Hand-over note, customer visit: round-pallet gripper

The customer rents out robot cells that load machine tools. Strangers run them hard, units come back knocked about, and the next hire starts within days. They need an air-operated two-jaw gripper for round pallets, with a tool changer so that the robot can leave the gripping end in a rack and fetch another unattended. We expect to build 200 a year. This is a premium product: a dropped pallet costs them more than the gripper.

**Pallet**
- 15 kg loaded. The flange is 148 to 150 mm across.
- Below the flange is a groove 139 mm across and 12 mm high.
- Two opposite notches in the groove's floor are 6.5 mm wide and 3.5 mm deep. They begin 2.4 mm beyond the pallet's centre, seen from the robot.
- The robot slides in from the side, up to 1 mm high or low. The pallet may be turned by 1 degree.

**Loads**
- Moves reach 10 m/s², with the pallet level or the gripper pointing down.
- The changer must take 60 N m of bending.
- If air fails, including in an emergency stop, neither pallet nor gripping end may come loose.
- Two million picks.

**Room**
- Pallet centre at most 300 mm ahead of our mounting face.
- At most 210 mm wide with the jaws open, and 105 mm high without tubes.
- At most 5.5 kg.

**Cell**
- The wrist is ISO 9409-1-125-6-M10. They make a plain adapter plate to suit our face.
- Dry air at 0.5 to 0.7 MPa, 24 V DC, analogue inputs.
- The control must know whether the changer is locked, and whether the jaws are open, empty or holding properly.
- Two spare air lines to the tool side, for other tools.
- Coolant and chips everywhere.

**Service**
- The gripping end must not fit the wrong way round.
- Their own workshop must be able to change worn parts with hand tools.

**Design reasoning**

**What the pallet does to the gripper**

The worst pull comes with the gripper pointing down and braking: 15 kg × (9.8 + 10) m/s² = 297 N, straight out of the fork. Held level, the same force bends the changer. With the pallet's centre 169 mm ahead of the changer's face, that is 50 N m. The gripping end's own weight adds a few more, so the 60 N m in the brief is a working load.

**Teeth instead of friction**

Jaws that only squeeze the groove would need 297 / (2 × 0.15) = 990 N each. The notches allow a smaller drive. The flange rests on a ledge in a flat fork, and a tooth on each jaw enters a notch. The tooth's flank leans 10 degrees, so closing also wedges the pallet back against the throat.

The mouth is 140 mm wide for the 139 mm groove, and the recess is 151 mm for the largest flange. The ledge is 11.5 mm thick in a 12 mm groove. Ledge and underside ramp at 8 degrees over the last 11.5 mm, taking 1.6 mm off each face at the tips. That lets the tips enter when the robot arrives 1 mm high or low.

**One jaw cylinder, under the changer's axis**

A cylinder in each tine is the obvious layout. With the piston, stroke and gland that I use here, it takes 12.5 + 6 + 11 = 29.5 mm outside each side of the recess. That makes 151 + 59 = 210 mm, the whole limit, before end walls and springs. One central cylinder with two rocking levers keeps the fork at 176 mm, and 184 mm with the jaws open.

In line with the changer, that cylinder would have to sit ahead of the stud's bolt and add about 30 mm to a reach of 269 mm. I put it 27.5 mm below the axis, in a keel under the root block, so it shares the bolt's length.

The bore is 22 mm, the rod 10 mm and the stroke 6 mm. A crosshead on the rod carries two hardened pins, which slide in forks in the jaws' tails. Closing at 0.5 MPa gives 151 N of air and 76 N of spring. Per jaw that is 227 / 2 × 59.5 / 79 = 85 N at the nose, before friction.

A pull on the pallet opens each jaw on an effective lever of 78 × tan 10° + 4 = 18 mm. Before friction the jaws therefore hold 227 × 59.5 / 18 = 750 N with air, and 76 × 59.5 / 18 = 250 N on the spring alone.

The spring costs opening force. At full stroke it pushes back with 115 N against 190 N of air. With about 45 N of seal drag, an estimate, 30 N is left.

**A changer that stays shut without air**

A load of 60 N m tips the gripping end about the keel's lower edge, 41 mm below the stud, and pulls on the stud with about 1.5 kN. A direct spring of that force would also have to be overcome at every release, and a 70 mm piston with a 50 mm nose releases with only 942 N.

So the piston works through a 15 degree taper onto six 12 mm balls, which press at 45 degrees into a track on the pull stud. The gain is 1 / tan 15° = 3.7 before friction. A 400 N spring then holds 400 × 3.7 = 1.5 kN without air. With 779 N of air added, I estimate 2.6 kN after friction. If the taper is forced back, the balls land on a cylindrical surface after 0.3 mm and can push the piston no further.

Under an upward load, a plain root block would tip about its own top edge, only 16.5 mm above the stud. The face would then start to open at about 43 N m with air and, before friction, 25 N m without. A crest on the block, 28 mm wide, therefore bears on the face plate 41 mm above the stud, as the keel does below. It adds about 30 g, and 60 N m gives about 13 MPa at its foot.

With its whole rear face under air, the piston would lock with 1,924 N, twice what air can release it with. A 54 mm boss on the rear plate seals off its middle, so locking air gives 779 N and releasing air 942 N.

**Seating, and air across the joint**

A round 10 mm pin and an 8.5 mm diamond pin, 101 mm apart, enter hardened bushes. Turned over, the large pin meets the small bush and stops. The stud's collar has 0.15 mm a side and only guides.

Four 3 mm air lines cross the face through O-rings, two for the jaws and two spare. The gripping end's O-rings sit in dovetail seats, so they stay in when it is parked.

**Signals without a plug**

Electrical contacts between the halves would sit in coolant and chips. Both Hall sensors therefore stay on the robot side. One reads the lock piston through the housing. The other lies in a holder under the root block and reads a magnet on the jaw piston through the aluminium keel. Analogue output separates empty (0 mm), latched (0.4 to 1 mm), not latched (1.4 to 2.4 mm) and open (6 mm). Both 3 mm leads are clamped to the holder.

**Materials and processes at 200 a year**

This volume does not carry casting tools, so the bodies are milled. Housing, rear plate and root block are 6061. The fork is 7075, because each jaw pivot's sleeve presses on a thin lower lip. At 5 N m the M6 screw pulls about 5.6 kN on 21 mm², or 260 MPa, close to the yield of 6061 and about half that of 7075. At the fork's weakest section, through the front screws and dowels, 60 N m gives about 65 MPa.

Stud and lock piston are turned from 16MnCr5 and case-hardened for the ball contacts. Cage, locating pins, pivot sleeves and jaws are hardened 420 stainless. The face plate is 420, ground parallel. The jaws turn on bronze bushes, under bronze wear strips. Flat covers are laser-cut.

**Assembly and service**

The robot side is built from the front: face plate, then cage with greased balls. Piston, spring and rear plate follow from behind. On the gripping end, the jaw piston, gland and circlip go into the root block, and the closing spring follows. The fork, with its jaws fitted, slides underneath. The crosshead drops in from above and the covers close the drive.

To change a jaw, the workshop removes the covers, crosshead, pivot screw and sleeve, and drives the stop pin out from below. Keys, a spanner and a punch take it apart. Refitting also needs a torque key, because more than 5 N m on the pivot screw could sink the sleeve into the lip. The far and near jaws are the same part, turned over.

The lock spring still pushes with about 210 N when the rear plate's screws let go. Each gripper therefore comes with two M6 studs, 80 mm long, with nuts and with 18 mm washers that span the screws' 11 mm counterbores. With the air, the gripping end and the adapter plate off, the workshop screws the studs 15 mm deep in place of two diagonal screws and runs the nuts down. It then takes out the other two screws and backs the nuts off evenly. The spring is slack after 34 mm, and the nuts have 46 mm to run. The same studs draw the plate back on.

**Check against the brief**

- Pallet fit: met by geometry, 139 mm in 140 mm and 150 mm in 151 mm. Height error of 1 mm: missed. The tips enter, but the fork has only 0.5 mm of play in the groove, so the robot or the pallet must then give way. The ledge must be thinned to 12 − 2 × 1 = 10 mm or less; the strength left around the jaw slots and the pallet's extra tilt have to be worked out. One degree of turn: to be tested.
- 15 kg at 10 m/s² with air: met, 750 N against 297 N before friction.
- Air failure at rest, pointing down: met, 250 N against 147 N. In an emergency stop: missed, as the spring alone falls short of 297 N before friction. Friction should cover the rest; to be tested. Coolant can take that friction away, so the closing spring must give well over 297 × 18 / 59.5 = 90 N with the jaws shut. Opening against it takes a larger jaw bore, to be worked out with the room in the keel.
- 60 N m: met upwards and downwards on the estimated 2.6 kN. With a lever of 41 mm either way, the face starts to open at about 107 N m. Sideways the lever is 58 mm, so it is met there too.
- Changer without air: holds 1.5 kN before friction, and 60 N m upwards or downwards needs nearly all of it. With the friction behind the 2.6 kN, the spring clamps with only 400 × 2.6 / 1.18 = 0.9 kN, so the face can open from 36 N m. A stronger lock spring has to be worked out, tolerance included, against the 942 N of release, and then tested. If the face does start to open, the balls' safety land keeps the halves together.
- Two million picks: to be tested, above all the closing spring.
- Reach 269 of 300 mm, width 184 of 210 mm with open jaws, height 92.5 of 105 mm over the fittings: met.
- Mass: about 4.7 of 5.5 kg, an estimate to be weighed.
- Wrist: met. Set at 0 and 60 degrees, its 16 mm bolt heads start 54.5 mm beside and 46 mm above and below the axis, outside the 92 × 85 mm rear plate.
- Air pressure: opening at 0.5 MPa is to be tested, as only 30 N is spare.
- 24 V signals: provided, but latched and not latched lie only 0.4 mm apart, so each unit is taught. Wear or pallet error of 0.1 mm at a notch moves the piston 0.1 × 59.5 / 18 = 0.3 mm, so the customer must still give the notches' tolerance, and the reading is to be tested with worn teeth.
- Spare lines and one-way fit: met.
- Unattended exchange: two 5 mm holes take a rack's pins, and 942 N of air releases against 400 × 45.5 / 36 = 506 N of spring before friction. To be tested on a rack.
- Hand-tool service: met for jaws, springs and seals, with the two studs for the rear plate. The two locating pins are pressed into blind holes and can be pulled only by their noses: to be tested.
- Coolant and chips: to be tested.
- Cost: not costed.

The jaw slots are open, so chips can enter but also wash out. The pivot nuts stand proud under the fork and will take knocks. Each still needs a guard on the fork, deeper than the 6 mm of nut and screw end.

The model below doesn't have the stronger closing and lock springs, the larger jaw bore, the thinner ledge, the nut guards or the two service studs yet. I hold its release for them.

design.py (build123d, millimetres) builds the pieces and their assembly, and ends with product, the parts list, where each made piece names the folder of its shop programs. Part 1 of 2:

FILE: design.py
"""Pneumatic gripper for pallets of 148 to 150 mm, on a ball-lock coupling.

The housing stays on the robot and locks the pull stud of the exchangeable fork.
A cylinder in the keel of the root block rocks two jaws in the slotted tines.
Both sensors stay on the robot with the housing, so only air crosses the coupling face.
X runs from the tips to the robot; the coupling face is x = 0.
"""

from math import asin, atan2, cos, degrees, hypot, pi, radians, sin, sqrt, tan
from typing import NamedTuple

from build123d import *


PX, MX, PY, MY, PZ, MZ = (1, 0, 0), (-1, 0, 0), (0, 1, 0), (0, -1, 0), (0, 0, 1), (0, 0, -1)
SIDES = (1, -1)  # far, near
PITCH = {3: 0.5, 4: 0.7, 5: 0.8, 6: 1, 8: 1.25}
POINT = tan(radians(31))  # height of a 118 degree drill point per radius
REAM_STOCK, REAM_RUNOUT, PRESS = 0.2, 1, 0.02  # dowels are pressed into holes from an undersize reamer
SLOT_PLAY, SLOT_FIT = 0.5, 0.02  # a second dowel only keeps a piece from turning, and slides in an oblong hole: play along and across
BREAK = 0.3  # cut edges that a hand or a lead meets are broken by so much; drawn at the holes only
SEAL_RUN = 1 / tan(radians(30))  # length, per radius, of the 30 degree lead-ins that seals pass


class Holes(NamedTuple):
    """Like holes, drilled along one way from their spots."""

    way: tuple
    spots: list
    d: float
    depth: float
    thread: float = 0  # tapped length
    reamed: bool = False
    seat: tuple = None  # counterbore: diameter, depth
    lead: float = 0  # chamfer at the mouth

    @property
    def pitch(self):
        return PITCH[self.d]

    @property
    def drill(self):
        return round(self.d - (self.pitch if self.thread else REAM_STOCK * self.reamed), 1)

    @property
    def drilled(self):
        return self.depth + REAM_RUNOUT * self.reamed


class DowelSlot(NamedTuple):
    """A dowel's hole, milled oblong toward the dowel or spigot that centres the piece."""

    way: tuple
    spot: tuple
    toward: tuple
    d: float
    depth: float

    def plan(self, wider=0):
        plane = Plane(origin=self.spot, x_dir=Vector(self.toward) - Vector(self.spot), z_dir=self.way)
        with BuildSketch(plane, mode=Mode.PRIVATE) as plan:
            SlotCenterToCenter(SLOT_PLAY, self.d + SLOT_FIT + 2 * wider)
        return plan.sketch


def mirrored(points):
    """The points (x, y, ...) and their images across y = 0."""
    return [(x, s * y, *rest) for s in SIDES for x, y, *rest in points]


def closed(half):
    """A whole outline from its half on +y."""
    return half + [(x, -y, *rest) for x, y, *rest in reversed(half)]


def four(y, z):
    return [(a * y, b * z) for a in SIDES for b in SIDES]


def circle_of(radius, count, start=0):
    return [(radius * cos(radians(start + 360 / count * k)), radius * sin(radians(start + 360 / count * k))) for k in range(count)]


def at_x(x, points):
    return [(x, y, z) for y, z in points]


def at_z(z, points):
    return [(x, y, z) for x, y in points]


# ---------------------------------------------------------------- coupling body
BODY_W, BODY_H, CORNER = 120, 85, 14
AXIS_Z = BODY_H / 2
PLATE_T, PLATE_CHAMFER = 13, 1.5
HOUSING_L, WIDE_L, REAR_W, FOOT_CORNER, FLANK_BLEND = 75, 25, 92, 4, 5
REAR_T, SEAM = 12, 0.4
REAR_X = PLATE_T + HOUSING_L
FLANK_END = WIDE_L + (BODY_W - REAR_W) / 2
FOOT_START = FLANK_END + FOOT_CORNER + 1

PLATE_M6, PLATE_M5 = four(32.5, 33.5), four(52.5, 20)
PLATE_DOWELS = [(-46.5, 30), (46.5, -30)]
CAGE_SCREWS = circle_of(31, 6, 30)
M6_SEAT, M5_SEAT = (11, 6.5), (10, 5.5)
# A round pin on the far side and a smaller diamond pin on the near side locate the gripper, one way up only
GUIDE_Y, GUIDE_D, DIAMOND_D, BUSH_D, BUSH_L = 50.5, 10, 8.5, 15, 12  # bushes DIN 179 A 10 x 12 and 8.5 x 12
GUIDES = [(s * GUIDE_Y, 0) for s in SIDES]
LINE_Y, LINE_Z, LINE_D = 43, 11, 3  # four air lines cross the coupling face
LINES = four(LINE_Y, LINE_Z)
PORT_SEAT = (6.8, 1.15)  # for O-ring 4 x 1.5
DOVETAIL_SEAT, DOVETAIL = (6.4, 1.15), 60  # undercut, so that the gripper keeps its O-rings when it is off
DOVETAIL_D = DOVETAIL_SEAT[0] + 2 * DOVETAIL_SEAT[1] / tan(radians(DOVETAIL))
SIDE_PORT_X, SPARE_PORT_X = 6.5, 44.5
ACCESSORY_HOLES = [(52, 14.5), (52, -14.5), (66, 14.5)]
REAR_SCREWS = [(s * y, z) for s in SIDES for y, z in ((37, 22), (36, -33))]

# Robot face: a pilot, a dowel and four M8 threads for a plain adapter plate. The plate is screwed to the gripper first;
# its own bolts stand outside the body, as those of a wrist to ISO 9409-1-125-6-M10 do
ROBOT_PILOT, ROBOT_PILOT_H, ROBOT_BOLTS = 50, 4, four(21, 35)
ROBOT_DOWEL, ROBOT_DOWEL_L, ROBOT_DOWEL_SUNK, ROBOT_DOWEL_AT = 8, 30, 12, (38.5, -19)  # clocks housing, rear plate and adapter together
INDEX_W, INDEX_L, INDEX_DEPTH = 2.5, 4, 1

# The fittings stand on the rear plate's cut corners
SLANT = sqrt(0.5)
FITTING_X, FITTING_Y, FITTING_L, FITTING_THREAD, WASHER_T = REAR_T / 2, 37.5, 10, 4.5, 0.5
FITTING_Z = REAR_W / 2 + BODY_H / 2 - CORNER - FITTING_Y
LOCK_FEED = (16.3 - FITTING_Y, FITTING_Z - 16.3)  # between the boss and the seal groove
RELEASE_FEED = (FITTING_Y - 7, FITTING_Z - 7)
FEED_D, RELEASE_D, FEED_SEAT = 4.2, 5, (8.8, 1.15)  # for O-ring 6 x 1.5

# ---------------------------------------------------------------- ball lock, in product x
# A boss on the rear plate seals off the piston's vented middle, so air releases harder than it locks
LOCK_BORE, NOSE_BORE, BOSS_BORE, LOCK_STROKE, TAKE_UP = 70, 50, 54, 9.5, 2.5
CHAMBER_X, BORE_LEAD = 48, 0.7  # floor of the lock cylinder
SPIGOT_L, BOSS_L, SPRING_POCKET, SPRING_SINK = 5.5, 24, 41, 4
SCALLOP_D, SCALLOP_W, SCALLOP_R = 32, 3, 28  # joins the release drilling to the bore
SCALLOP_AT = tuple(v * SCALLOP_R / hypot(*RELEASE_FEED) for v in RELEASE_FEED)
SPIGOT_R, BOSS_R, ROBOT_PILOT_R = LOCK_BORE / 2 - 0.03, BOSS_BORE / 2 - 0.1, ROBOT_PILOT / 2 - 0.01
CAGE_D, CAGE_SINK, CAGE_SPIGOT_L, SLEEVE_D, CAGE_END = 75, 0.5, 3, 39, 35
VENT_D, VENT_R = 2.5, 22
BALL_D, BALL_X, BALL_R, BALLS = 12, 25, 15, 6  # balls, taper and stud are greased
BALL_HOLE, BALL_LIP, BALL_LIP_R = 12.2, 11.6, 12.7
BALL_HOLE_X = BALL_X + (BALL_HOLE - BALL_D) / 2  # the loaded balls bear on the holes' front walls
TAPER, SAFETY_PLAY = 15, 0.3  # if the taper is driven back, the balls stop on a cylindrical safety land
SAFETY_R = BALL_R + BALL_D / 2 + SAFETY_PLAY
NOSE_X, KNEE_X, TAPER_END, HOLLOW_X, SPRING_X, HEAD_END = 19.5, 21.5, 30, 41, 45, 72.5
HEAD_X, SOCKET_X = CHAMBER_X + TAKE_UP, REAR_X - BOSS_L - LOCK_STROKE
BALL_TRAVEL = SAFETY_R + KNEE_X + LOCK_STROKE - BALL_X - BALL_D / 2 * sqrt(2) - BALL_R  # out to the piston's 45 degree ramp
BIG_CORD, BIG_GLAND, BIG_GROOVE = 3, 2.65, 4
NOSE_SEAL_X, HEAD_SEAL_X, BOSS_SEAL_X, SPIGOT_SEAL_X = 32.5, 61.5, 65.5, 83.8
BAND_X, BAND_W, BAND_T, BAND_PLAY = 54, 4, 1.5, 0.1
LOCK_MAGNET_X, LOCK_MAGNET_D, LOCK_MAGNET_T = 67, 69, 2  # as wide as the band
LOCK_SPRING = dict(wire=4, outer=40, active_coils=5, free_length=83, fitted_length=REAR_X + SPRING_SINK - SPRING_X)
STUD_D, STUD_L, STUD_PILOT, STUD_PILOT_L, EXCHANGE = 25, 38, 18, 6, 45
TRACK_R, STUD_HEAD_R, STUD_SEAT = 9, 12.3, (13.5, 8.5)  # the stud's neck is a hollow track, which spreads the balls' load
PIN_SHANK, PIN_NOSE, DIAMOND_LAND = 16, 11, 3
PIN_SCREW_X = -10

# ---------------------------------------------------------------- sensors, in product x and y, and z above the underside
C_SLOT_D, C_SLOT_W, C_SLOT_Z = 4.2, 3, 2.6  # 4 mm C-slot for cylinder sensors
SENSOR_D, SENSOR_L, SENSOR_SLEEVE, LEAD_D = 4, 12, 1.5, 3
SENSOR_Z = C_SLOT_Z - (sqrt(C_SLOT_D ** 2 - C_SLOT_W ** 2) - sqrt(SENSOR_D ** 2 - C_SLOT_W ** 2)) / 2  # its screw jacks it against the slot's lips
JAW_SENSOR, LOCK_SENSOR = (-12.5, -18.3), (66.5, -8)  # their lead ends; the lock's lies close under the bore, as its steel piston weakens the field
BED_Y, BED_H, BED_R, BED_END, LEADWAY_W = (-29, -14.5), 5, 2.5, 36, 5  # bed for the holder and a lead, under plate and housing
LEADWAY = [(BED_END - BED_R, BED_Y[0] + BED_R), (52, LOCK_SENSOR[1]), (LOCK_SENSOR[0] - LEADWAY_W / 2, LOCK_SENSOR[1])]
FUNNEL_D, FUNNEL_AT = 6, (LOCK_SENSOR[0] - SENSOR_SLEEVE, LOCK_SENSOR[1])  # a ball-ended hollow leads the lock sensor into its slot
NOTCH_Y, NOTCH_CORNER = (BED_Y[0], -11.5), 3.5
HOLDER_Y, HOLDER_END, HOLDER_SCREWS = (-24, -15), 33, [(x, -19.5) for x in (18, 28)]
SHELF_L, SHELF_Y, SHELF_T, SHELF_LEAD = 24, -41.5, 2.3, 1  # reaches under the gripper's tongue
CLAMP_SCREW, CLAMP_L, CLAMP_W, CLAMP_R, CLAMP_GRIP, CLAMP_BOSS = (-12.5, -37.5), 21, 8, 2, 2.5, 7  # strain relief of the leads
CLAMP_T = BED_H - CLAMP_GRIP

# ---------------------------------------------------------------- root block, z from the coupling axis
ROOT_L, ROOT_H, ROOT_EDGE, ROOT_BROW = 36, 33, 2, 8.5
ROOT_CORNER = (10, 6)
KEEL_W, KEEL_R, FIN_W, FIN_Z = 56, 7, 28, -AXIS_Z
CREST_L, CREST_FOOT = 8, 24  # lengths at the top and the foot; the crest bears as far above the axis as the keel does below
CYLINDER_Z, JAW_BORE, JAW_STROKE, BORE_FLOOR = -27.5, 22, 6, -3
JAW_PISTON_L, ROD_D, ROD_END, ROD_TIP, TIP_D = 12.5, 10, 57, 62, 6.5
STEM_D, ROD_STEP, ROD_LEAD = 9, 32, 15  # the rod seal passes clear of the notched stem, and climbs a cone to the rod
HUB_D, HUB_L, MAGNET_D, MAGNET_L, PISTON_SEAL_Z = 14, 5.5, 21, 4, 6.9
GLAND_D, GLAND_L, ROD_SEAL_Z, GLAND_SEAL_Z, GLAND_NOSE_D, GLAND_NOSE_L = 25, 11, 2, 6, 19, 3.5
GLAND_X = BORE_FLOOR - JAW_PISTON_L - JAW_STROKE
# The circlip's groove and the closing port lie in steps that are wider than the seals which pass them
CLIP_BORE, CLIP_GROOVE = 26, (27.2, 1.3)  # DIN 472
RELIEF_D, RELIEF_END = 23, GLAND_X + 0.5
CORD, SEAL_GLAND, SEAL_GROOVE, ROD_GROOVE_D = 2, 1.75, 2.65, 13.4
CROSS_X = -7.5
RISER_Y = 22
JAW_FEEDS = {-1: CROSS_X, 1: GLAND_X - 1.5}  # the near line opens the jaws and the far one closes them
RACK_HOLES = mirrored([(-15, 55)])  # two pins of the rack hold the parked gripper

# ---------------------------------------------------------------- fork, from the pallet's centre and the underside
PALLET_X, FORK_Z, FORK_T, FORK_W, FORK_EDGE = -169, 8, 20, 176, 0.8
MOUTH_R, RECESS_R, LEDGE_Z, LEDGE_EDGE = 70, 75.5, 11.5, 1.2  # for a pallet flange of 148 to 150 mm
TIP_X, TIP_Y, TIP_W, TIP_R, TIP_SLOPE, TINE_X = -19.5, 71.5, 3, 1.5, 25, 6.5
RAMP_X, RAMP = -8, 8  # ledge and underside thin toward the tips, and lead into the pallet's groove
SHOULDER_X, SHOULDER_Y = 92, 59
NOTCH_X, NOTCH_W, NOTCH_R = 78.5, 27, 6.5
ROOT_X = -ROOT_L - PALLET_X
TONGUE_Z = AXIS_Z - ROOT_H / 2 - FORK_Z
TONGUE_END, TONGUE_Y, TONGUE_TIP_Y, TONGUE_R = 163, 49.5, 46, 6.5
FORK_SCREWS = mirrored([(-30, 36.5), (-14.5, 36.5)])  # in product x
FORK_DOWELS = mirrored([(-30, 45.5)])  # in product x
SLOT_Z, SLOT_H, SLOT_R = 4, 5, 76
SAW_D, SAW_Y, SAW_END = 80, 96.5, 101.5  # the slot's floor is what the saw sweeps
WINDOW_X = (-9, 25)
PIVOT = (75, 73.5)
PIVOT_D, PIVOT_L, PIVOT_BORE = 9, 10, 6.2  # a screw and nut clamp each jaw's hardened sleeve to the lower lip
PIVOT_MOUTH = 6.8  # both ends of the sleeve's bore are chamfered to clear the fillet under an ISO 4762 M6 head
NUT_AF, NUT_H = 10, 5.2  # ISO 4032 M6
STOP_PIN = (90, 54)  # keeps the jaw in while the crosshead is off; the piston ends both strokes
PIN_D, STRIP_PINS = 4, [(20 + 20 * k, 79) for k in range(3)]
COVER_X, COVER_D, COVER_T, COVER_PCD, COVER_HOLE = 111, 60, 2, 50, 4.5
COVER_SCREWS = circle_of(COVER_PCD / 2, 4, 45)
WELL_D, CHANNEL_W, SPRING_WALL_X, SPRING_BED_W, SPRING_BED_R = 43, 16, 85, 19, 3
FORK_ROD_Z = AXIS_Z + CYLINDER_Z - FORK_Z
SPRING_SEAT_D, SPRING_SEAT_L = 12.3, 5  # flat-bottomed
SPRING_END_X = PALLET_X + SPRING_WALL_X - SPRING_SEAT_L
TAIL_ROOM = [(125, 38, 6), (117, 62, 5.5), (63, 62, 3.5), (102, 12, 0)]
UNDER_T, UNDER_HOLE, UNDER_SCREWS = 1.5, 3.6, mirrored([(129, 24), (126.5, 49), (68, 49), (86, 22)])
UNDER_COVER = [(132.5, 53, 3), (117, 64, 3), (61, 64, 4), (62, 46, 4), (82, 16, 6)]

# ---------------------------------------------------------------- jaws, from the pivot
JAW_T, JAW_FLOAT, JAW_BUSH_D, JAW_BUSH_BORE = 3.8, 0.05, 12, 9.03  # the bore closes to 9 when pressed in
STRIP_T, STRIP_EYE, STRIP_HOLE, PIN_SINK, STOP_PLAY = 1, 9.6, 4.6, 0.1, 0.4
DRIVE_X, DRIVE_Y, DRIVE_D, DRIVE_L, DRIVE_PLAY = -52, 14, 5, 10, 0.06  # in product x
CROSSHEAD_W, CROSSHEAD_T, CROSSHEAD_Z, CROSSHEAD_PLAY = 12, 6, 1.5, 0.15
TAIL_X, TAIL_Y = DRIVE_X - PALLET_X - PIVOT[0], DRIVE_Y - PIVOT[1]
PRONG, PRONG_TIP, PRONG_ROOT = 6.5, TAIL_Y - 3.5, TAIL_Y + 5
# The pallet's groove is 139 across, with a notch 6.5 wide and 3.5 deep for each tooth, 2.4 ahead of its centre. The pointed tips find the
# notches, and the leaning flanks wedge the pallet against the throat, 1 short of the empty jaws' rest; the heels stay clear of it
TOOTH_X, TOOTH_Y, TOOTH_ROOT, TOOTH_LEAN, TOOTH_LEAD, TOOTH_LAND = -76.5, -7.4, -3, 10, (1.9, 1.6), 0.8
TOOTH_KNEE = (TOOTH_X - (TOOTH_ROOT - TOOTH_Y - TOOTH_LEAD[1]) * tan(radians(TOOTH_LEAN)), TOOTH_Y + TOOTH_LEAD[1])
TOOTH_TIP = TOOTH_KNEE[0] - TOOTH_LEAD[0]
JAW_OUTLINE = [(-81.5, 5, 1.5), (-81.5, TOOTH_KNEE[1], 1), (TOOTH_TIP - TOOTH_LAND, TOOTH_Y, 0.8), (TOOTH_TIP, TOOTH_Y, 0.8), (*TOOTH_KNEE, 0.8),
               (TOOTH_X, TOOTH_ROOT, 1.6), (-58, -5.8, 1), (-55, 1.5, 3),
               (-8, -12.5, 30), (6, -21.5, 30), (TAIL_X - PRONG, -55.5, 6), (TAIL_X - PRONG, PRONG_TIP, 1),
               (TAIL_X + PRONG, PRONG_TIP, 1), (TAIL_X + PRONG, -49.5, 10), (11, 11.5, 12), (-70, 11.5, 5)]
JAW_SWING = degrees(asin(TAIL_X / hypot(TAIL_X - JAW_STROKE, TAIL_Y)) - atan2(TAIL_X - JAW_STROKE, -TAIL_Y))
STOP_AT = Vector(STOP_PIN) - Vector(PIVOT)
STOP_SLOT = (STOP_AT + STOP_AT.rotate(Axis.Z, JAW_SWING)) / 2  # the pin's travel in the jaw
STRIP_OUTLINE = [(-61, 2, 1), (-36, 0, 0), (0, -9, 8), (9, -3, 5), (7, 10.5, 5), (-61, 10.5, 1)]
CUP_D, CUP_T, CUP_SPIGOT_D, CUP_L, CUP_BORE = 12, 1, 8.5, ROD_TIP - ROD_END, TIP_D + 0.1  # the closing spring's retainer, on the rod's tip
SPRING_START_X = BORE_FLOOR - ROD_END - CUP_T
CLOSING_SPRING = dict(wire=1.6, outer=12, active_coils=9, free_length=39.5, fitted_length=SPRING_START_X - SPRING_END_X)  # 76 to 115 N

# ---------------------------------------------------------------- sections and profiles
HW, HH, RW = BODY_W / 2, BODY_H / 2, REAR_W / 2


def section(half_width, top, bottom):
    """The body's outline in y and z, with its corners cut."""
    half = [(half_width - bottom, -HH), (half_width, bottom - HH), (half_width, HH - top), (half_width - top, HH)]
    return half + [(-y, z) for y, z in reversed(half)]


FRONT_SECTION, REAR_SECTION = section(HW, CORNER, CORNER), section(RW, CORNER, FOOT_CORNER)
ROOT_PLAN = closed([(0, HW), (ROOT_CORNER[0] - ROOT_L, HW), (-ROOT_L, HW - ROOT_CORNER[1])])
KEEL_PLAN = closed([(0, KEEL_W / 2, 0), (-ROOT_L, KEEL_W / 2, KEEL_R)])
FORK_OUTLINE = closed([(ROOT_X, KEEL_W / 2 + 0.5, TONGUE_R), (TONGUE_END, KEEL_W / 2 + 0.5, 2), (TONGUE_END, TONGUE_TIP_Y, 2),
                       (ROOT_X + 12, TONGUE_Y, 0), (ROOT_X, TONGUE_Y, TONGUE_R), (ROOT_X, SHOULDER_Y, 0), (SHOULDER_X, FORK_W / 2, 0),
                       (TINE_X, FORK_W / 2, 0), (TIP_X, TIP_Y + TIP_W, TIP_R), (TIP_X, TIP_Y, TIP_R), (TIP_X + 10, MOUTH_R, 20), (0, MOUTH_R, 0)])


def groove(r, depth, start, width):
    return [(r, start), (r - depth, start), (r - depth, start + width), (r, start + width)]


def taper_r(x):
    """Radius of the locking taper, which touches the seated balls."""
    return BALL_R + BALL_D / 2 / cos(radians(TAPER)) - (x - BALL_X) * tan(radians(TAPER))


NOSE_R, HEAD_R, HOLLOW_R = NOSE_BORE / 2 - 0.08, LOCK_BORE / 2 - 0.2, taper_r(TAPER_END)
TAPER_X = BALL_X - (SAFETY_R - taper_r(BALL_X)) / tan(radians(TAPER))
PISTON_HOLLOW = [(SAFETY_R + KNEE_X - NOSE_X, NOSE_X), (SAFETY_R, KNEE_X), (SAFETY_R, TAPER_X), (HOLLOW_R, TAPER_END), (HOLLOW_R, HOLLOW_X)]
PISTON_NOSE = [(NOSE_R - 0.6, NOSE_X), (NOSE_R, NOSE_X + 1), (NOSE_R, HEAD_X), (HEAD_R - 0.5, HEAD_X), (HEAD_R, HEAD_X + 0.5)]
PISTON_BACK = [(HEAD_R, HEAD_END - 0.3), (HEAD_R - 0.3, HEAD_END)]
PISTON_SOCKET = [(BOSS_BORE / 2 + 0.5, HEAD_END), (BOSS_BORE / 2, HEAD_END - 0.5 * SEAL_RUN), (BOSS_BORE / 2, SOCKET_X), (SPRING_POCKET / 2, SOCKET_X)]
PISTON_GROOVES = [(NOSE_R, NOSE_BORE / 2 - BIG_GLAND, NOSE_SEAL_X, BIG_GROOVE), (HEAD_R, (LOCK_BORE - BAND_PLAY) / 2 - BAND_T, BAND_X, BAND_W),
                  (HEAD_R, LOCK_BORE / 2 - BIG_GLAND, HEAD_SEAL_X, BIG_GROOVE),
                  (HEAD_R, LOCK_MAGNET_D / 2 - LOCK_MAGNET_T, LOCK_MAGNET_X, BAND_W)]  # land, root, start, width

CAGE_SPIGOT_R, CAGE_SPIGOT_END = NOSE_BORE / 2 - 0.02, PLATE_T + CAGE_SPIGOT_L
CAGE_FLANGE = [(CAGE_D / 2 - 1, CAGE_SINK), (CAGE_D / 2 - 0.1, CAGE_SINK + 0.9), (CAGE_D / 2 - 0.1, PLATE_T - 0.5)]
CAGE_BACK = [(CAGE_D / 2 - 0.6, PLATE_T), (CAGE_SPIGOT_R, PLATE_T), (CAGE_SPIGOT_R, CAGE_SPIGOT_END - 0.5), (CAGE_SPIGOT_R - 0.5, CAGE_SPIGOT_END),
             (SLEEVE_D / 2, CAGE_SPIGOT_END), (SLEEVE_D / 2, CAGE_END - 0.8), (SLEEVE_D / 2 - 0.8, CAGE_END)]
CAGE_MOUTH = 1.5

TRACK_SHIFT = (TRACK_R - BALL_D / 2) * SLANT  # the balls pull on the track at 45 degrees
TRACK_CENTRE = (BALL_R + TRACK_SHIFT, BALL_X - TRACK_SHIFT)


def track(r, side):
    """The point at radius r on the stud's track, toward the head (1) or the collar (-1)."""
    return r, TRACK_CENTRE[1] + side * sqrt(TRACK_R ** 2 - (TRACK_CENTRE[0] - r) ** 2)


COLLAR_R, PILOT_R = STUD_D / 2 - 0.15, STUD_PILOT / 2 - 0.01  # the collar only guides; the pins locate
STUD_PILOT_END = [(PILOT_R - 0.5, -STUD_PILOT_L), (PILOT_R, 0.5 - STUD_PILOT_L), (PILOT_R, 0), (COLLAR_R, 0)]
STUD_HEAD = [(STUD_HEAD_R, STUD_L - 5.5), (8.5, STUD_L)]
STUD_BORE = 9

SHANK_R, PIN_PLAY, PIN_GROOVE = GUIDE_D / 2, 0.03, (1, PIN_SCREW_X - 2.5, 5)
PIN_FOOT = [(SHANK_R - 0.5, -PIN_SHANK), (SHANK_R, 0.5 - PIN_SHANK)]
DIAMOND = [(DIAMOND_D / 2, DIAMOND_LAND / 2), (0, DIAMOND_D / 2 - 0.8), (-DIAMOND_D / 2, DIAMOND_LAND / 2)]  # half of the relieved nose


def pin_nose(d):
    """From the shank to the tip of a pin for a bush of bore d."""
    r = (d - PIN_PLAY) / 2
    return [(SHANK_R, 0), (r, 0), (r, PIN_NOSE - 3), (r - 1, PIN_NOSE)]


ROD_R, LAND_R, HUB_R, LAND_END = ROD_D / 2 - 0.025, JAW_BORE / 2 - 0.05, HUB_D / 2 - 0.03, JAW_PISTON_L - 1.5
JAW_HUB = [(HUB_R - 0.4, 0), (HUB_R, 0.4), (HUB_R, HUB_L), (LAND_R - 0.3, HUB_L), (LAND_R, HUB_L + 0.3)]
JAW_ROD = [(LAND_R, LAND_END - 0.3), (LAND_R - 0.3, LAND_END), (HUB_R, LAND_END), (HUB_R, JAW_PISTON_L), (ROD_R, JAW_PISTON_L),
           (ROD_R, ROD_STEP), (STEM_D / 2, ROD_STEP + (ROD_R - STEM_D / 2) / tan(radians(ROD_LEAD))),
           (STEM_D / 2, ROD_END - 0.1), (STEM_D / 2 - 0.1, ROD_END), (TIP_D / 2, ROD_END), (TIP_D / 2, ROD_TIP - 0.5), (TIP_D / 2 - 0.5, ROD_TIP)]
CENTRE_D, NOTCH_Z = 3, BORE_FLOOR - DRIVE_X
GLAND_R = GLAND_D / 2 - 0.025
GLAND_NOSE = [(GLAND_NOSE_D / 2 - 0.3, 0), (GLAND_NOSE_D / 2, 0.3), (GLAND_NOSE_D / 2, GLAND_NOSE_L), (GLAND_R - 0.2, GLAND_NOSE_L), (GLAND_R, GLAND_NOSE_L + 0.2)]
GLAND_END = [(GLAND_R, GLAND_L - 0.3), (GLAND_R - 0.3, GLAND_L)]
CUP_OUTSIDE = [(CUP_SPIGOT_D / 2 - 0.4, CUP_L), (CUP_SPIGOT_D / 2, CUP_L - 0.4), (CUP_SPIGOT_D / 2, CUP_T), (CUP_D / 2, CUP_T)]
CUP_MOUTH = [(CUP_BORE / 2 + 0.4, 0), (CUP_BORE / 2, 0.4)]
JAW_BUSH_R, PIVOT_R = JAW_BUSH_D / 2 + 0.015, PIVOT_D / 2 - 0.015
PIVOT_CHAMFER = (PIVOT_MOUTH - PIVOT_BORE) / 2

# ---------------------------------------------------------------- holes, in each piece's own frame
HOUSING_FRONT = dict(
    plate_m6=Holes(PX, at_x(0, PLATE_M6), 6, 19, thread=16),
    plate_m5=Holes(PX, at_x(0, PLATE_M5 + CAGE_SCREWS), 5, 17, thread=14.5),
    dowels=Holes(PX, at_x(0, PLATE_DOWELS), 6 - PRESS, 9, reamed=True, lead=0.3),
    air_lines=Holes(PX, at_x(0, LINES), LINE_D, SIDE_PORT_X + 1, seat=PORT_SEAT))
HOUSING_REAR = dict(
    rear_plate=Holes(MX, at_x(HOUSING_L, REAR_SCREWS), 6, 20, thread=17),
    robot_dowel=Holes(MX, at_x(HOUSING_L, [ROBOT_DOWEL_AT]), ROBOT_DOWEL - PRESS, ROBOT_DOWEL_SUNK, reamed=True, lead=0.3),
    release_air=Holes(MX, at_x(HOUSING_L, [RELEASE_FEED]), RELEASE_D, REAR_X - CHAMBER_X - 2, seat=FEED_SEAT),
    sensor_slot=Holes(MX, [(HOUSING_L, LOCK_SENSOR[1], C_SLOT_Z - HH)], C_SLOT_D, REAR_X - LEADWAY[-1][0]))
HOUSING_UNDER = dict(holder_screws=Holes(PZ, [(x - PLATE_T, y, BED_H - HH) for x, y in HOLDER_SCREWS], 3, 8, thread=6.5))
HOUSING_SIDES = {s: dict(jaw_ports=Holes((0, -s, 0), [(SIDE_PORT_X, s * HW, k * LINE_Z) for k in SIDES], 6, HW - LINE_Y + 1.5, thread=9, lead=BREAK))
                 for s in SIDES}
HOUSING_SIDES[-1].update(
    accessory_holes=Holes(PY, [(x, -RW, z) for x, z in ACCESSORY_HOLES], 4, 8.5, thread=7, lead=BREAK),
    spare_release_port=Holes(PY, [(SPARE_PORT_X, -RW, 0)], 5, 8.5, thread=7.2, lead=BREAK),
    spare_port_passage=Holes(PY, [(SPARE_PORT_X, -RW, 0)], 2.5, RW - LOCK_BORE / 2 + 1))

PLATE_HOLES = dict(
    m6_screws=Holes(PX, at_x(0, PLATE_M6), 6.6, PLATE_T + 0.5, seat=M6_SEAT),
    m5_screws=Holes(PX, at_x(0, PLATE_M5), 5.5, PLATE_T + 0.5, seat=M5_SEAT),
    dowel=Holes(PX, at_x(0, PLATE_DOWELS[:1]), 6, PLATE_T + 1, reamed=True, lead=0.3),
    guide_bushes=Holes(PX, at_x(0, GUIDES), BUSH_D - PRESS, PLATE_T + 0.5, lead=0.3),
    air_lines=Holes(PX, at_x(0, LINES), LINE_D, PLATE_T + 0.5))
PLATE_SLOT = DowelSlot(PX, *at_x(0, PLATE_DOWELS[::-1]), 6, PLATE_T + 0.5)

REAR_OUTSIDE = dict(
    screws=Holes(MX, at_x(REAR_T, REAR_SCREWS), 6.6, REAR_T + 0.5, seat=M6_SEAT, lead=BREAK),
    robot_bolts=Holes(MX, at_x(REAR_T, ROBOT_BOLTS), 8, REAR_T + 4.5, thread=REAR_T + 2.5, lead=BREAK))
REAR_SLOT = DowelSlot(MX, *at_x(REAR_T, [ROBOT_DOWEL_AT, (0, 0)]), ROBOT_DOWEL, REAR_T + 0.5)
REAR_INSIDE = dict(
    lock_air=Holes(PX, at_x(-SPIGOT_L, [LOCK_FEED]), FEED_D, SPIGOT_L + FITTING_X + 1),
    release_air=Holes(PX, at_x(0, [RELEASE_FEED]), FEED_D, FITTING_X + 1))
REAR_PORTS = {s: Holes((0, -s * SLANT, -SLANT), [(FITTING_X, s * FITTING_Y, FITTING_Z)], 5, round((FITTING_Z - feed[1]) / SLANT + 1), thread=6)
              for s, feed in zip(SIDES, (RELEASE_FEED, LOCK_FEED))}

CAGE_HOLES = dict(
    screws=Holes(PZ, at_z(CAGE_SINK, [(-z, y) for y, z in CAGE_SCREWS]), 5.5, PLATE_T, seat=(M5_SEAT[0], M5_SEAT[1] - CAGE_SINK)),
    vent=Holes(PZ, [(VENT_R, 0, CAGE_SINK)], VENT_D, CAGE_SPIGOT_END))
BALL_WAYS = [Vector(x, y, 0) for x, y in circle_of(1, BALLS, 30)]
BALL_HOLES = [Holes(tuple(-way), [tuple(way * SLEEVE_D / 2 + Vector(0, 0, BALL_HOLE_X))], d, depth) for way in BALL_WAYS
              for d, depth in ((BALL_LIP, 9), (BALL_HOLE, SLEEVE_D / 2 - BALL_LIP_R - (BALL_HOLE - BALL_LIP) / 2 * POINT))]

KEEL_Z = FORK_Z - AXIS_Z
ROOT_UNDER = dict(
    fork_screws=Holes(PZ, at_z(-ROOT_H / 2, FORK_SCREWS), 6, 19, thread=16),
    fork_dowels=Holes(PZ, at_z(-ROOT_H / 2, FORK_DOWELS), PIN_D - PRESS, 8, reamed=True, lead=0.3),
    rack_holes=Holes(PZ, at_z(-ROOT_H / 2, RACK_HOLES), 5, 8, lead=0.4),
    air_risers=Holes(PZ, [(x, s * RISER_Y, KEEL_Z) for s, x in JAW_FEEDS.items()], 4, -LINE_Z - KEEL_Z + 0.5, thread=5.5))
ROOT_REAR = dict(
    stud_bolt=Holes(MX, [(0, 0, 0)], 8, 30, thread=27.5),
    locating_pins=Holes(MX, at_x(0, GUIDES), GUIDE_D - PRESS, PIN_SHANK, reamed=True, lead=0.3),
    air_lines=Holes(MX, at_x(0, [p for p in LINES if p != (LINE_Y, -LINE_Z)]), LINE_D, 1 - CROSS_X, seat=DOVETAIL_SEAT),
    closing_line=Holes(MX, [(0, LINE_Y, -LINE_Z)], LINE_D, -JAW_FEEDS[1], seat=DOVETAIL_SEAT))
ROOT_SIDES = {s: dict(
    jaw_line=Holes((0, -s, 0), [(x, s * HW, -LINE_Z)], 6, HW - RISER_Y + 0.3, thread=9, lead=BREAK),
    spare_line=Holes((0, -s, 0), [(CROSS_X, s * HW, LINE_Z)], 6, HW - LINE_Y + 1.5, thread=9, lead=BREAK),
    pin_screw=Holes((0, -s, 0), [(PIN_SCREW_X, s * HW, 0)], 4, 8.5, thread=7, lead=BREAK),
    cylinder_port=Holes((0, -s, 0), [(x, s * KEEL_W / 2, CYLINDER_Z)], 4, 17, thread=8.5)) for s, x in JAW_FEEDS.items()}
ROD_HOLE = Holes(MX, [(CROSSHEAD_Z, 0, NOTCH_Z)], 4, 9.5, thread=8)


def on_fork(points):
    return [(x - PALLET_X, y) for x, y in points]


UPPER_LIP = FORK_T - SLOT_Z - SLOT_H
FORK_TOP = dict(
    pins=Holes(MZ, at_z(FORK_T, mirrored(STRIP_PINS + [STOP_PIN])), PIN_D - PRESS, UPPER_LIP + 0.6, reamed=True, lead=0.3),
    pivot_screws=Holes(MZ, at_z(FORK_T, mirrored([PIVOT])), 6.6, FORK_T + 0.5),
    pivots=Holes(MZ, at_z(FORK_T, mirrored([PIVOT])), PIVOT_D, UPPER_LIP + 0.6, reamed=True, seat=(11, FORK_T - SLOT_Z - PIVOT_L + 0.2), lead=BREAK),
    cover_screws=Holes(MZ, [(COVER_X + x, y, TONGUE_Z) for x, y in COVER_SCREWS], 4, 10, thread=7.5),
    dowel=Holes(MZ, at_z(TONGUE_Z, on_fork(FORK_DOWELS[1:])), PIN_D, TONGUE_Z + 1, reamed=True, lead=0.3))
FORK_SLOT = DowelSlot(MZ, *at_z(TONGUE_Z, on_fork(FORK_DOWELS)), PIN_D, 2 * PIN_D + 0.5)
FORK_UNDER = dict(
    screws=Holes(PZ, at_z(0, on_fork(FORK_SCREWS)), 6.6, TONGUE_Z + 0.5, seat=M6_SEAT, lead=BREAK),
    slot_relief=Holes(PZ, at_z(0, on_fork(FORK_DOWELS[:1])), PIN_D + SLOT_PLAY + 0.1, TONGUE_Z - 2 * PIN_D, lead=BREAK),
    cover_screws=Holes(PZ, at_z(0, UNDER_SCREWS), 3, 8, thread=6.5),
    pin_knockouts=Holes(PZ, at_z(0, mirrored(STRIP_PINS)), 2.5, SLOT_Z + 0.5, lead=BREAK))
CLAMP_HOLE = Holes(PZ, [(0, 0, 0)], 3.4, CLAMP_T + 0.5, lead=1.7)
HOLDER_HOLES = dict(
    screws=Holes(PZ, at_z(0, HOLDER_SCREWS), 3.4, BED_H + 0.5, lead=1.7),
    lead_clamp=Holes(PZ, at_z(CLAMP_T, [CLAMP_SCREW]), 3, CLAMP_GRIP + SHELF_T + 2, thread=CLAMP_GRIP + SHELF_T + 1))
HOLDER_SLOT = Holes(PX, [(*JAW_SENSOR, C_SLOT_Z)], C_SLOT_D, SENSOR_L)
CROSSHEAD_HOLES = dict(
    drive_pins=Holes(MZ, [(0, s * DRIVE_Y, CROSSHEAD_T) for s in SIDES], DRIVE_D - PRESS, CROSSHEAD_T + 1, reamed=True, lead=0.3),
    screw=Holes(MZ, [(0, 0, CROSSHEAD_T)], 4.5, CROSSHEAD_T + 0.5, lead=2.25))
STRIP_HOLES = [(x - PIVOT[0], y - PIVOT[1]) for x, y in STRIP_PINS]


# ---------------------------------------------------------------- features
def rounded(corners):
    """A sketch through corners (x, y, radius)."""
    with BuildSketch(mode=Mode.PRIVATE) as sketch:
        with BuildLine():
            Polyline([c[:2] for c in corners], close=True)
        make_face()
        for x, y, radius in corners:
            if radius:
                fillet(sketch.vertices().sort_by_distance((x, y, 0))[0], radius)
    face = sketch.sketch.face()
    return Sketch([face if face.normal_at().Z > 0 else -face])


def half_section(profile):
    """A face through points (r, z), to be revolved about Z."""
    return Face(Wire.make_polygon([(r, 0, z) for r, z in profile]))


def pointing(spot, way):
    """The place of a hole or screw at spot, whose -z runs along way."""
    return Plane(origin=spot, z_dir=-Vector(way)).location


def cut_holes(*groups):
    """Takes the holes out of the part that is being built."""
    for h in groups:
        mouth = (h.seat[0] if h.seat else h.d) / 2
        wall = [(0, 0), (mouth + h.lead, 0)] + ([(mouth, h.lead)] if h.lead else [])
        if h.seat:
            wall += [(r, h.seat[1]) for r in (mouth, h.d / 2)]
        if h.thread or h.reamed:
            wall += [(r, h.thread or h.depth) for r in (h.d / 2, h.drill / 2)]
        wall += [(h.drill / 2, h.drilled), (0, h.drilled + h.drill / 2 * POINT)]
        with Locations(*[pointing(spot, h.way) for spot in h.spots]):
            add(Solid.revolve(half_section([(r, -z) for r, z in wall]), 360, Axis.Z), mode=Mode.SUBTRACT)


def cut_slot(slot):
    """Takes a dowel's slot, with the chamfer at its mouth, out of the part that is being built."""
    extrude(slot.plan(), amount=slot.depth, mode=Mode.SUBTRACT)
    extrude(slot.plan(BREAK), amount=BREAK, taper=45, mode=Mode.SUBTRACT)


def end_edges(part, axis, index):
    return part.faces().filter_by(axis).sort_by(axis)[index].outer_wire().edges()


# ---------------------------------------------------------------- coupling
def make_housing():
    floor, lead = CHAMBER_X - PLATE_T, BORE_LEAD * SEAL_RUN
    with BuildPart() as housing:
        with BuildSketch(Plane.YZ):
            Polygon(*FRONT_SECTION, align=None)
        extrude(amount=HOUSING_L)
        # Flanks at 45 degrees lead in to the narrow rear
        with BuildPart(mode=Mode.SUBTRACT):
            with BuildSketch():
                Polygon((WIDE_L, HW), (FLANK_END + CORNER, RW - CORNER), (HOUSING_L, RW - CORNER), (HOUSING_L, HW), align=None)
                mirror(about=Plane.XZ)
            extrude(amount=HH, both=True)
            with BuildSketch(Plane.YZ):
                Polygon((RW, -HH), *REAR_SECTION[2:6], (-RW, -HH), align=None)
            extrude(amount=HOUSING_L, mode=Mode.SUBTRACT)
        fillet([e for e in housing.edges() if FLANK_END - 1 < e.center().X < FLANK_END + CORNER and abs(e.center().X + abs(e.center().Y) - WIDE_L - HW) < 0.1
                and abs(e.center().Z) < HH - 1], FLANK_BLEND)
        # The lower rear edges are bevelled
        for s in SIDES:
            with BuildSketch(Plane(origin=(FOOT_START + HOUSING_L / 2, s * (RW + 1), -HH - 1), x_dir=PX, z_dir=(0, -s, 0))):
                SlotCenterToCenter(HOUSING_L, 2 * (FOOT_CORNER + 2))
            extrude(amount=FOOT_CORNER + 1.5, taper=45, mode=Mode.SUBTRACT)
        chamfer(end_edges(housing, Axis.X, 0) + end_edges(housing, Axis.X, -1), SEAM)
        # Cylinder
        with BuildSketch():
            Polygon((0, 0), (HOUSING_L, 0), (HOUSING_L, LOCK_BORE / 2 + BORE_LEAD), (HOUSING_L - lead, LOCK_BORE / 2), (floor, LOCK_BORE / 2),
                    (floor, NOSE_BORE / 2 + BORE_LEAD), (floor - lead, NOSE_BORE / 2), (0.5, NOSE_BORE / 2), (0, NOSE_BORE / 2 + 0.5), align=None)
        revolve(axis=Axis.X, mode=Mode.SUBTRACT)
        with BuildSketch(Plane.YZ.offset(floor + 0.5)):
            with Locations(SCALLOP_AT):
                Circle(SCALLOP_D / 2)
        extrude(amount=SCALLOP_W, mode=Mode.SUBTRACT)
        # Bed of the sensor holder, way for the lock sensor and its lead, and the mouth of its slot
        underside = Plane.XY.offset(-HH).shift_origin((-PLATE_T, 0, -HH))
        with BuildSketch(underside):
            with Locations((0, BED_Y[0])):
                RectangleRounded(BED_END, BED_Y[1] - BED_Y[0], BED_R, align=Align.MIN)
            for a, b in zip(LEADWAY, LEADWAY[1:]):
                SlotCenterPoint((Vector(a) + Vector(b)) / 2, b, LEADWAY_W)
        extrude(amount=BED_H, mode=Mode.SUBTRACT)
        with BuildSketch(underside):
            SlotCenterPoint((REAR_X, LOCK_SENSOR[1]), LEADWAY[-1], C_SLOT_W)
            with Locations(FUNNEL_AT):
                Circle(FUNNEL_D / 2)
        extrude(amount=C_SLOT_Z, mode=Mode.SUBTRACT)
        with Locations(underside * Pos(*FUNNEL_AT, C_SLOT_Z)):
            Sphere(FUNNEL_D / 2, arc_size1=0, align=(Align.CENTER, Align.CENTER, Align.MIN), mode=Mode.SUBTRACT)
        cut_holes(*HOUSING_FRONT.values(), *HOUSING_REAR.values(), *HOUSING_UNDER.values(), *HOUSING_SIDES[1].values(), *HOUSING_SIDES[-1].values())
    return housing.part


def make_face_plate():
    with BuildPart() as plate:
        with BuildSketch(Plane.YZ):
            Polygon(*FRONT_SECTION, align=None)
            Circle(CAGE_D / 2, mode=Mode.SUBTRACT)
        extrude(amount=PLATE_T)
        chamfer(end_edges(plate, Axis.X, 0), PLATE_CHAMFER)
        chamfer(plate.edges().filter_by(GeomType.CIRCLE).sort_by(Axis.X)[0], 0.5)
        # Notch for the sensor holder and a lead
        with BuildSketch(Plane.YZ):
            with Locations((sum(NOTCH_Y) / 2, -HH)):
                RectangleRounded(NOTCH_Y[1] - NOTCH_Y[0], 2 * BED_H, NOTCH_CORNER)
        extrude(amount=PLATE_T, mode=Mode.SUBTRACT)
        cut_holes(*PLATE_HOLES.values())
        cut_slot(PLATE_SLOT)
    return plate.part


def make_rear_plate():
    with BuildPart() as plate:
        with BuildSketch(Plane.YZ):
            Polygon(*REAR_SECTION, align=None)
        extrude(amount=REAR_T)
        chamfer(end_edges(plate, Axis.X, 0) + end_edges(plate, Axis.X, -1), SEAM)
        # Sealed spigot, and the sealed boss that holds the spring and stops the piston
        with BuildSketch():
            wall = [(0, 0), (0, -BOSS_L), (BOSS_R - 0.3, -BOSS_L), (BOSS_R, 0.3 - BOSS_L),
                    *groove(BOSS_R, BOSS_R - BOSS_BORE / 2 + SEAL_GLAND, BOSS_SEAL_X - REAR_X, SEAL_GROOVE), (BOSS_R, -SPIGOT_L),
                    (SPIGOT_R - 0.3, -SPIGOT_L), (SPIGOT_R, 0.3 - SPIGOT_L),
                    *groove(SPIGOT_R, SPIGOT_R - LOCK_BORE / 2 + SEAL_GLAND, SPIGOT_SEAL_X - REAR_X, SEAL_GROOVE), (SPIGOT_R, 0)]
            Polygon(*[(x, r) for r, x in wall], align=None)
        revolve(axis=Axis.X)
        with BuildSketch(Plane.YZ.offset(SPRING_SINK)):
            Circle(SPRING_POCKET / 2)
        extrude(amount=-SPRING_SINK - BOSS_L, mode=Mode.SUBTRACT)
        # Pilot for the wrist's adapter plate
        with BuildSketch(Plane.YZ.offset(REAR_T)):
            Circle(ROBOT_PILOT_R)
        extrude(amount=ROBOT_PILOT_H)
        chamfer(end_edges(plate, Axis.X, -1), 0.5)
        # Index notch
        with BuildSketch(Plane.YZ.offset(REAR_T)):
            SlotCenterPoint((-RW, 0), (INDEX_L - RW, 0), INDEX_W)
        extrude(amount=-INDEX_DEPTH, mode=Mode.SUBTRACT)
        cut_holes(*REAR_OUTSIDE.values(), *REAR_INSIDE.values(), *REAR_PORTS.values())
        cut_slot(REAR_SLOT)
    return plate.part


def make_ball_cage():
    bore = [(STUD_D / 2, CAGE_END), (STUD_D / 2, CAGE_SINK + CAGE_MOUTH), (STUD_D / 2 + CAGE_MOUTH, CAGE_SINK)]
    with BuildPart() as cage:
        revolve(half_section(CAGE_FLANGE + CAGE_BACK + bore), Axis.Z)
        cut_holes(*CAGE_HOLES.values(), *BALL_HOLES)
    return cage.part


def make_lock_piston():
    nose_seal, band, head_seal, magnet = [groove(land, land - root, start, width) for land, root, start, width in PISTON_GROOVES]
    outside = PISTON_NOSE[:2] + nose_seal + PISTON_NOSE[2:] + band + head_seal + magnet + PISTON_BACK
    web = [(SPRING_POCKET / 2, SPRING_X), (VENT_D / 2, SPRING_X), (VENT_D / 2, HOLLOW_X)]
    with BuildPart() as piston:
        revolve(half_section(outside + PISTON_SOCKET + web + PISTON_HOLLOW[::-1]), Axis.Z)
    return piston.part


def coil(sizes):
    with BuildPart() as spring:
        with BuildSketch():
            Circle(sizes["outer"] / 2)
            Circle(sizes["outer"] / 2 - sizes["wire"], mode=Mode.SUBTRACT)
        extrude(amount=sizes["fitted_length"])
    return spring.part


def make_lock_spring():
    return coil(LOCK_SPRING)


def make_pull_stud():
    seat_r, seat_z = STUD_SEAT[0] / 2, STUD_L - STUD_SEAT[1]
    bore = [(seat_r, STUD_L), (seat_r, seat_z), (STUD_BORE / 2, seat_z), (STUD_BORE / 2, -STUD_PILOT_L)]
    with BuildPart() as stud:
        with BuildSketch(Plane.XZ):
            with BuildLine():
                Polyline(track(STUD_HEAD_R, 1), *STUD_HEAD, *bore, *STUD_PILOT_END, track(COLLAR_R, -1))
                RadiusArc(track(COLLAR_R, -1), track(STUD_HEAD_R, 1), TRACK_R)
            make_face()
        revolve(axis=Axis.Z)
    return stud.part


def pin_section(d):
    return half_section([(0, -PIN_SHANK), *PIN_FOOT, *groove(SHANK_R, *PIN_GROOVE), *pin_nose(d), (0, PIN_NOSE)])


def make_locating_pin():
    with BuildPart() as pin:
        revolve(pin_section(GUIDE_D), Axis.Z)
    return pin.part


def make_diamond_pin():
    with BuildPart() as pin:
        revolve(pin_section(DIAMOND_D), Axis.Z)
        # Four flats leave two lands, square to the line between the pins
        with BuildSketch():
            Circle(GUIDE_D)
            Polygon(*closed(DIAMOND), align=None, mode=Mode.SUBTRACT)
        extrude(amount=PIN_NOSE, mode=Mode.SUBTRACT)
    return pin.part

# ---------------------------------------------------------------- gripper
def make_root_block():
    with BuildPart() as root:
        with BuildSketch():
            Polygon(*ROOT_PLAN, align=None)
        extrude(amount=ROOT_H / 2, both=True)
        # Brow and upper side edges
        with BuildSketch(Plane.XZ):
            Polygon((-ROOT_L, ROOT_H / 2 - ROOT_BROW), (ROOT_BROW - ROOT_L, ROOT_H / 2), (-ROOT_L, ROOT_H / 2), align=None)
        extrude(amount=HW, both=True, mode=Mode.SUBTRACT)
        with BuildSketch(Plane.YZ):
            Polygon((HW, ROOT_H / 2 - ROOT_EDGE), (HW, ROOT_H / 2), (HW - ROOT_EDGE, ROOT_H / 2), align=None)
            mirror(about=Plane.YZ)
        extrude(amount=-ROOT_L, mode=Mode.SUBTRACT)
        # Keel, which holds the jaw cylinder
        extrude(Plane.XY.offset(KEEL_Z) * rounded(KEEL_PLAN), amount=-ROOT_H / 2 - KEEL_Z)
        with Locations((0, 0, FIN_Z)):
            Box(ROOT_L, FIN_W, KEEL_Z - FIN_Z, align=(Align.MAX, Align.CENTER, Align.MIN))
        # Crest, which bears on the face plate under upward loads
        with BuildSketch(Plane.XZ):
            Polygon((0, ROOT_H / 2), (0, -FIN_Z), (-CREST_L, -FIN_Z), (-CREST_FOOT, ROOT_H / 2), align=None)
        extrude(amount=FIN_W / 2, both=True)
        with BuildSketch(Plane.XY.offset(CYLINDER_Z)):
            clip_x, seat_x = GLAND_X - GLAND_L, GLAND_X - GLAND_NOSE_L
            wall = [(0, -ROOT_L), (CLIP_BORE / 2 + 0.3, -ROOT_L), (CLIP_BORE / 2, 0.3 - ROOT_L),
                    *groove(CLIP_BORE / 2, (CLIP_BORE - CLIP_GROOVE[0]) / 2, clip_x - CLIP_GROOVE[1], CLIP_GROOVE[1]),
                    (GLAND_D / 2, clip_x + (CLIP_BORE - GLAND_D) / 2 * SEAL_RUN), (GLAND_D / 2, seat_x), (RELIEF_D / 2, seat_x), (RELIEF_D / 2, RELIEF_END),
                    (JAW_BORE / 2, RELIEF_END + (RELIEF_D - JAW_BORE) / 2 * SEAL_RUN), (JAW_BORE / 2, BORE_FLOOR), (0, BORE_FLOOR)]
            Polygon(*[(x, r) for r, x in wall], align=None)
        revolve(axis=Axis((0, 0, CYLINDER_Z), PX), mode=Mode.SUBTRACT)
        # Seat of the pull stud's pilot
        with BuildSketch():
            Polygon((0, 0), (0, STUD_PILOT / 2 + 0.5), (-0.5, STUD_PILOT / 2), (-STUD_PILOT_L - 0.5, STUD_PILOT / 2), (-STUD_PILOT_L - 0.5, 0), align=None)
        revolve(axis=Axis.X, mode=Mode.SUBTRACT)
        # Undercuts of the O-ring seats
        with Locations(*[pointing(spot, PX) for spot in at_x(-DOVETAIL_SEAT[1], LINES)]):
            Cone(DOVETAIL_SEAT[0] / 2, DOVETAIL_D / 2, DOVETAIL_SEAT[1], align=(Align.CENTER, Align.CENTER, Align.MAX), mode=Mode.SUBTRACT)
        cut_holes(*ROOT_UNDER.values(), *ROOT_REAR.values(), *ROOT_SIDES[1].values(), *ROOT_SIDES[-1].values())
    return root.part


def make_jaw_piston():
    seal = groove(LAND_R, LAND_R - JAW_BORE / 2 + SEAL_GLAND, PISTON_SEAL_Z, SEAL_GROOVE)
    centre = [(CENTRE_D / 2, ROD_TIP), (0, ROD_TIP - CENTRE_D / 2 / tan(radians(30)))]
    with BuildPart() as piston:
        revolve(half_section([(0, 0)] + JAW_HUB + seal + JAW_ROD + centre), Axis.Z)
        # Notch for the crosshead
        with Locations((CROSSHEAD_Z, 0, NOTCH_Z)):
            Box(ROD_D, ROD_D, CROSSHEAD_W, align=(Align.MIN, Align.CENTER, Align.CENTER), mode=Mode.SUBTRACT)
        cut_holes(ROD_HOLE)
    return piston.part


def make_gland():
    outer = groove(GLAND_R, GLAND_R - GLAND_D / 2 + SEAL_GLAND, GLAND_SEAL_Z, SEAL_GROOVE)
    bore = [(ROD_D / 2 + 0.5, 0), (ROD_D / 2, 0.5), *groove(ROD_D / 2, (ROD_D - ROD_GROOVE_D) / 2, ROD_SEAL_Z, SEAL_GROOVE), (ROD_D / 2, GLAND_L)]
    with BuildPart() as gland:
        revolve(half_section(GLAND_NOSE + outer + GLAND_END + bore[::-1]), Axis.Z)
    return gland.part


def make_spring_retainer():
    with BuildPart() as retainer:
        revolve(half_section([*CUP_OUTSIDE, (CUP_D / 2, 0), *CUP_MOUTH, (CUP_BORE / 2, CUP_L)]), Axis.Z)
    return retainer.part


def make_closing_spring():
    return coil(CLOSING_SPRING)


def make_crosshead():
    with BuildPart() as crosshead:
        with BuildSketch():
            SlotCenterToCenter(2 * DRIVE_Y, CROSSHEAD_W - CROSSHEAD_PLAY, rotation=90)
        extrude(amount=CROSSHEAD_T)
        cut_holes(*CROSSHEAD_HOLES.values())
    return crosshead.part


def fork_plan():
    with BuildSketch(mode=Mode.PRIVATE) as plan:
        add(rounded(FORK_OUTLINE))
        Circle(MOUTH_R, mode=Mode.SUBTRACT)
        with Locations((NOTCH_X - NOTCH_W / 2, 0)):
            RectangleRounded(NOTCH_W, NOTCH_W, NOTCH_R, mode=Mode.SUBTRACT)
    return plan.sketch


SAW_TURN = sqrt((SLOT_R + SAW_D / 2) ** 2 - SAW_Y ** 2)


def slot_plan():
    """The sawn slot of the far tine. It leaves a wall under the ledge."""
    r = SAW_D / 2
    touch = Vector(SAW_TURN, SAW_Y).normalized() * SLOT_R
    with BuildSketch(mode=Mode.PRIVATE) as plan:
        with BuildLine():
            Polyline((SAW_END + r, SAW_Y), (TIP_X - 1, SAW_Y), (TIP_X - 1, SLOT_R), (0, SLOT_R))
            RadiusArc((0, SLOT_R), touch, SLOT_R)
            RadiusArc(touch, (SAW_TURN, SAW_Y - r), -r)
            Line((SAW_TURN, SAW_Y - r), (SAW_END, SAW_Y - r))
            RadiusArc((SAW_END, SAW_Y - r), (SAW_END + r, SAW_Y), -r)
        make_face()
    return plan.sketch


def make_fork():
    slope = tan(radians(TIP_SLOPE))
    with BuildPart() as fork:
        extrude(fork_plan(), amount=FORK_T)
        # Upper outer edges
        rim = [e for e in end_edges(fork, Axis.Z, -1) if e.length > 20 and abs(e.center().Y) > TIP_Y]
        for edge in rim:
            a, b = edge @ 0, edge @ 1
            along = (b - a).normalized()
            with BuildSketch(Plane(origin=a - along * 2, x_dir=along.cross(Vector(PZ)), z_dir=along)):
                Rectangle(FORK_EDGE * sqrt(2), FORK_EDGE * sqrt(2), rotation=45)
            extrude(amount=edge.length + 4, mode=Mode.SUBTRACT)
        # Recess and ledge for the pallet's flange
        seat = [(0, -1), (MOUTH_R + LEDGE_EDGE + 1, -1), (MOUTH_R - 1, LEDGE_EDGE + 1), (MOUTH_R - 1, LEDGE_Z - LEDGE_EDGE - 1),
                (MOUTH_R + LEDGE_EDGE, LEDGE_Z), (RECESS_R, LEDGE_Z), (RECESS_R, FORK_T - FORK_EDGE), (RECESS_R + FORK_EDGE + 1, FORK_T + 1), (0, FORK_T + 1)]
        with BuildPart(mode=Mode.SUBTRACT):
            revolve(half_section(seat).rotate(Axis.Z, -90), Axis.Z, 180)
            with BuildSketch(Plane.YZ):
                Polygon(*seat[1:-1], *[(-r, z) for r, z in seat[-2:0:-1]], align=None)
            extrude(amount=TIP_X - 1)
        # Sloped tips
        with BuildSketch(Plane.XZ):
            Polygon((0, FORK_T), (TIP_X - 1, FORK_T), (TIP_X - 1, FORK_T + (TIP_X - 1) * slope), align=None)
        extrude(amount=FORK_W, both=True, mode=Mode.SUBTRACT)
        # Ramps on the ledge and the underside
        drop = (RAMP_X - TIP_X + 1) * tan(radians(RAMP))
        for z, way, half in ((LEDGE_Z, -1, RECESS_R), (0, 1, FORK_W)):
            with BuildSketch(Plane.XZ):
                Polygon((RAMP_X, z), (TIP_X - 1, z), (TIP_X - 1, z + way * drop), align=None)
            extrude(amount=half, both=True, mode=Mode.SUBTRACT)
        # Step under the root block, and the round cover's recess
        with BuildSketch(Plane.XY.offset(TONGUE_Z)):
            with Locations((ROOT_X, 0)):
                Rectangle(ROOT_L, FORK_W, align=(Align.MIN, Align.CENTER))
            with Locations((COVER_X, 0)):
                Circle(COVER_D / 2 + 0.2)
        extrude(amount=COVER_T, mode=Mode.SUBTRACT)
        # Well for the crosshead, channel for the rod, bed for the closing spring
        with BuildSketch():
            with Locations((COVER_X, 0)):
                Circle(WELL_D / 2)
                Rectangle(WELL_D, CHANNEL_W, align=(Align.MIN, Align.CENTER))
            with Locations((SPRING_WALL_X, 0)):
                RectangleRounded(WELL_D / 2, SPRING_BED_W, SPRING_BED_R, align=(Align.MIN, Align.CENTER))
        extrude(amount=FORK_T, mode=Mode.SUBTRACT)
        with BuildSketch(Plane.YZ.offset(SPRING_WALL_X)):
            with Locations((0, FORK_ROD_Z)):
                Circle(SPRING_SEAT_D / 2)
        extrude(amount=-SPRING_SEAT_L, mode=Mode.SUBTRACT)
        # Room under the hub in which the jaws' tails swing
        extrude(rounded(closed(TAIL_ROOM)), amount=SLOT_Z + SLOT_H, mode=Mode.SUBTRACT)
        # Jaw slots, and the windows through which the noses reach the pallet
        with BuildPart(mode=Mode.SUBTRACT):
            extrude(Plane.XY.offset(SLOT_Z) * slot_plan(), amount=SLOT_H, dir=PZ)
            with BuildSketch(Plane.XZ.offset(-SLOT_R - 2)):
                with Locations((sum(WINDOW_X) / 2, SLOT_Z + SLOT_H / 2)):
                    SlotOverall(WINDOW_X[1] - WINDOW_X[0], SLOT_H)
            extrude(amount=SLOT_R + 2 - MOUTH_R + 6)
            mirror(about=Plane.XZ)
        cut_holes(*FORK_TOP.values(), *FORK_UNDER.values())
        cut_slot(FORK_SLOT)
    return fork.part


def jaw_plan():
    with BuildSketch(mode=Mode.PRIVATE) as plan:
        add(rounded(JAW_OUTLINE))
        with Locations((TAIL_X, PRONG_ROOT - 6)):
            SlotCenterToCenter(12, DRIVE_D + DRIVE_PLAY, rotation=90, mode=Mode.SUBTRACT)
        SlotCenterPoint(STOP_SLOT, STOP_AT, PIN_D + 2 * STOP_PLAY, mode=Mode.SUBTRACT)
    return plan.sketch


def make_jaw():
    with BuildPart() as jaw:
        extrude(jaw_plan(), amount=JAW_T)
        Hole(JAW_BUSH_D / 2)
    return jaw.part
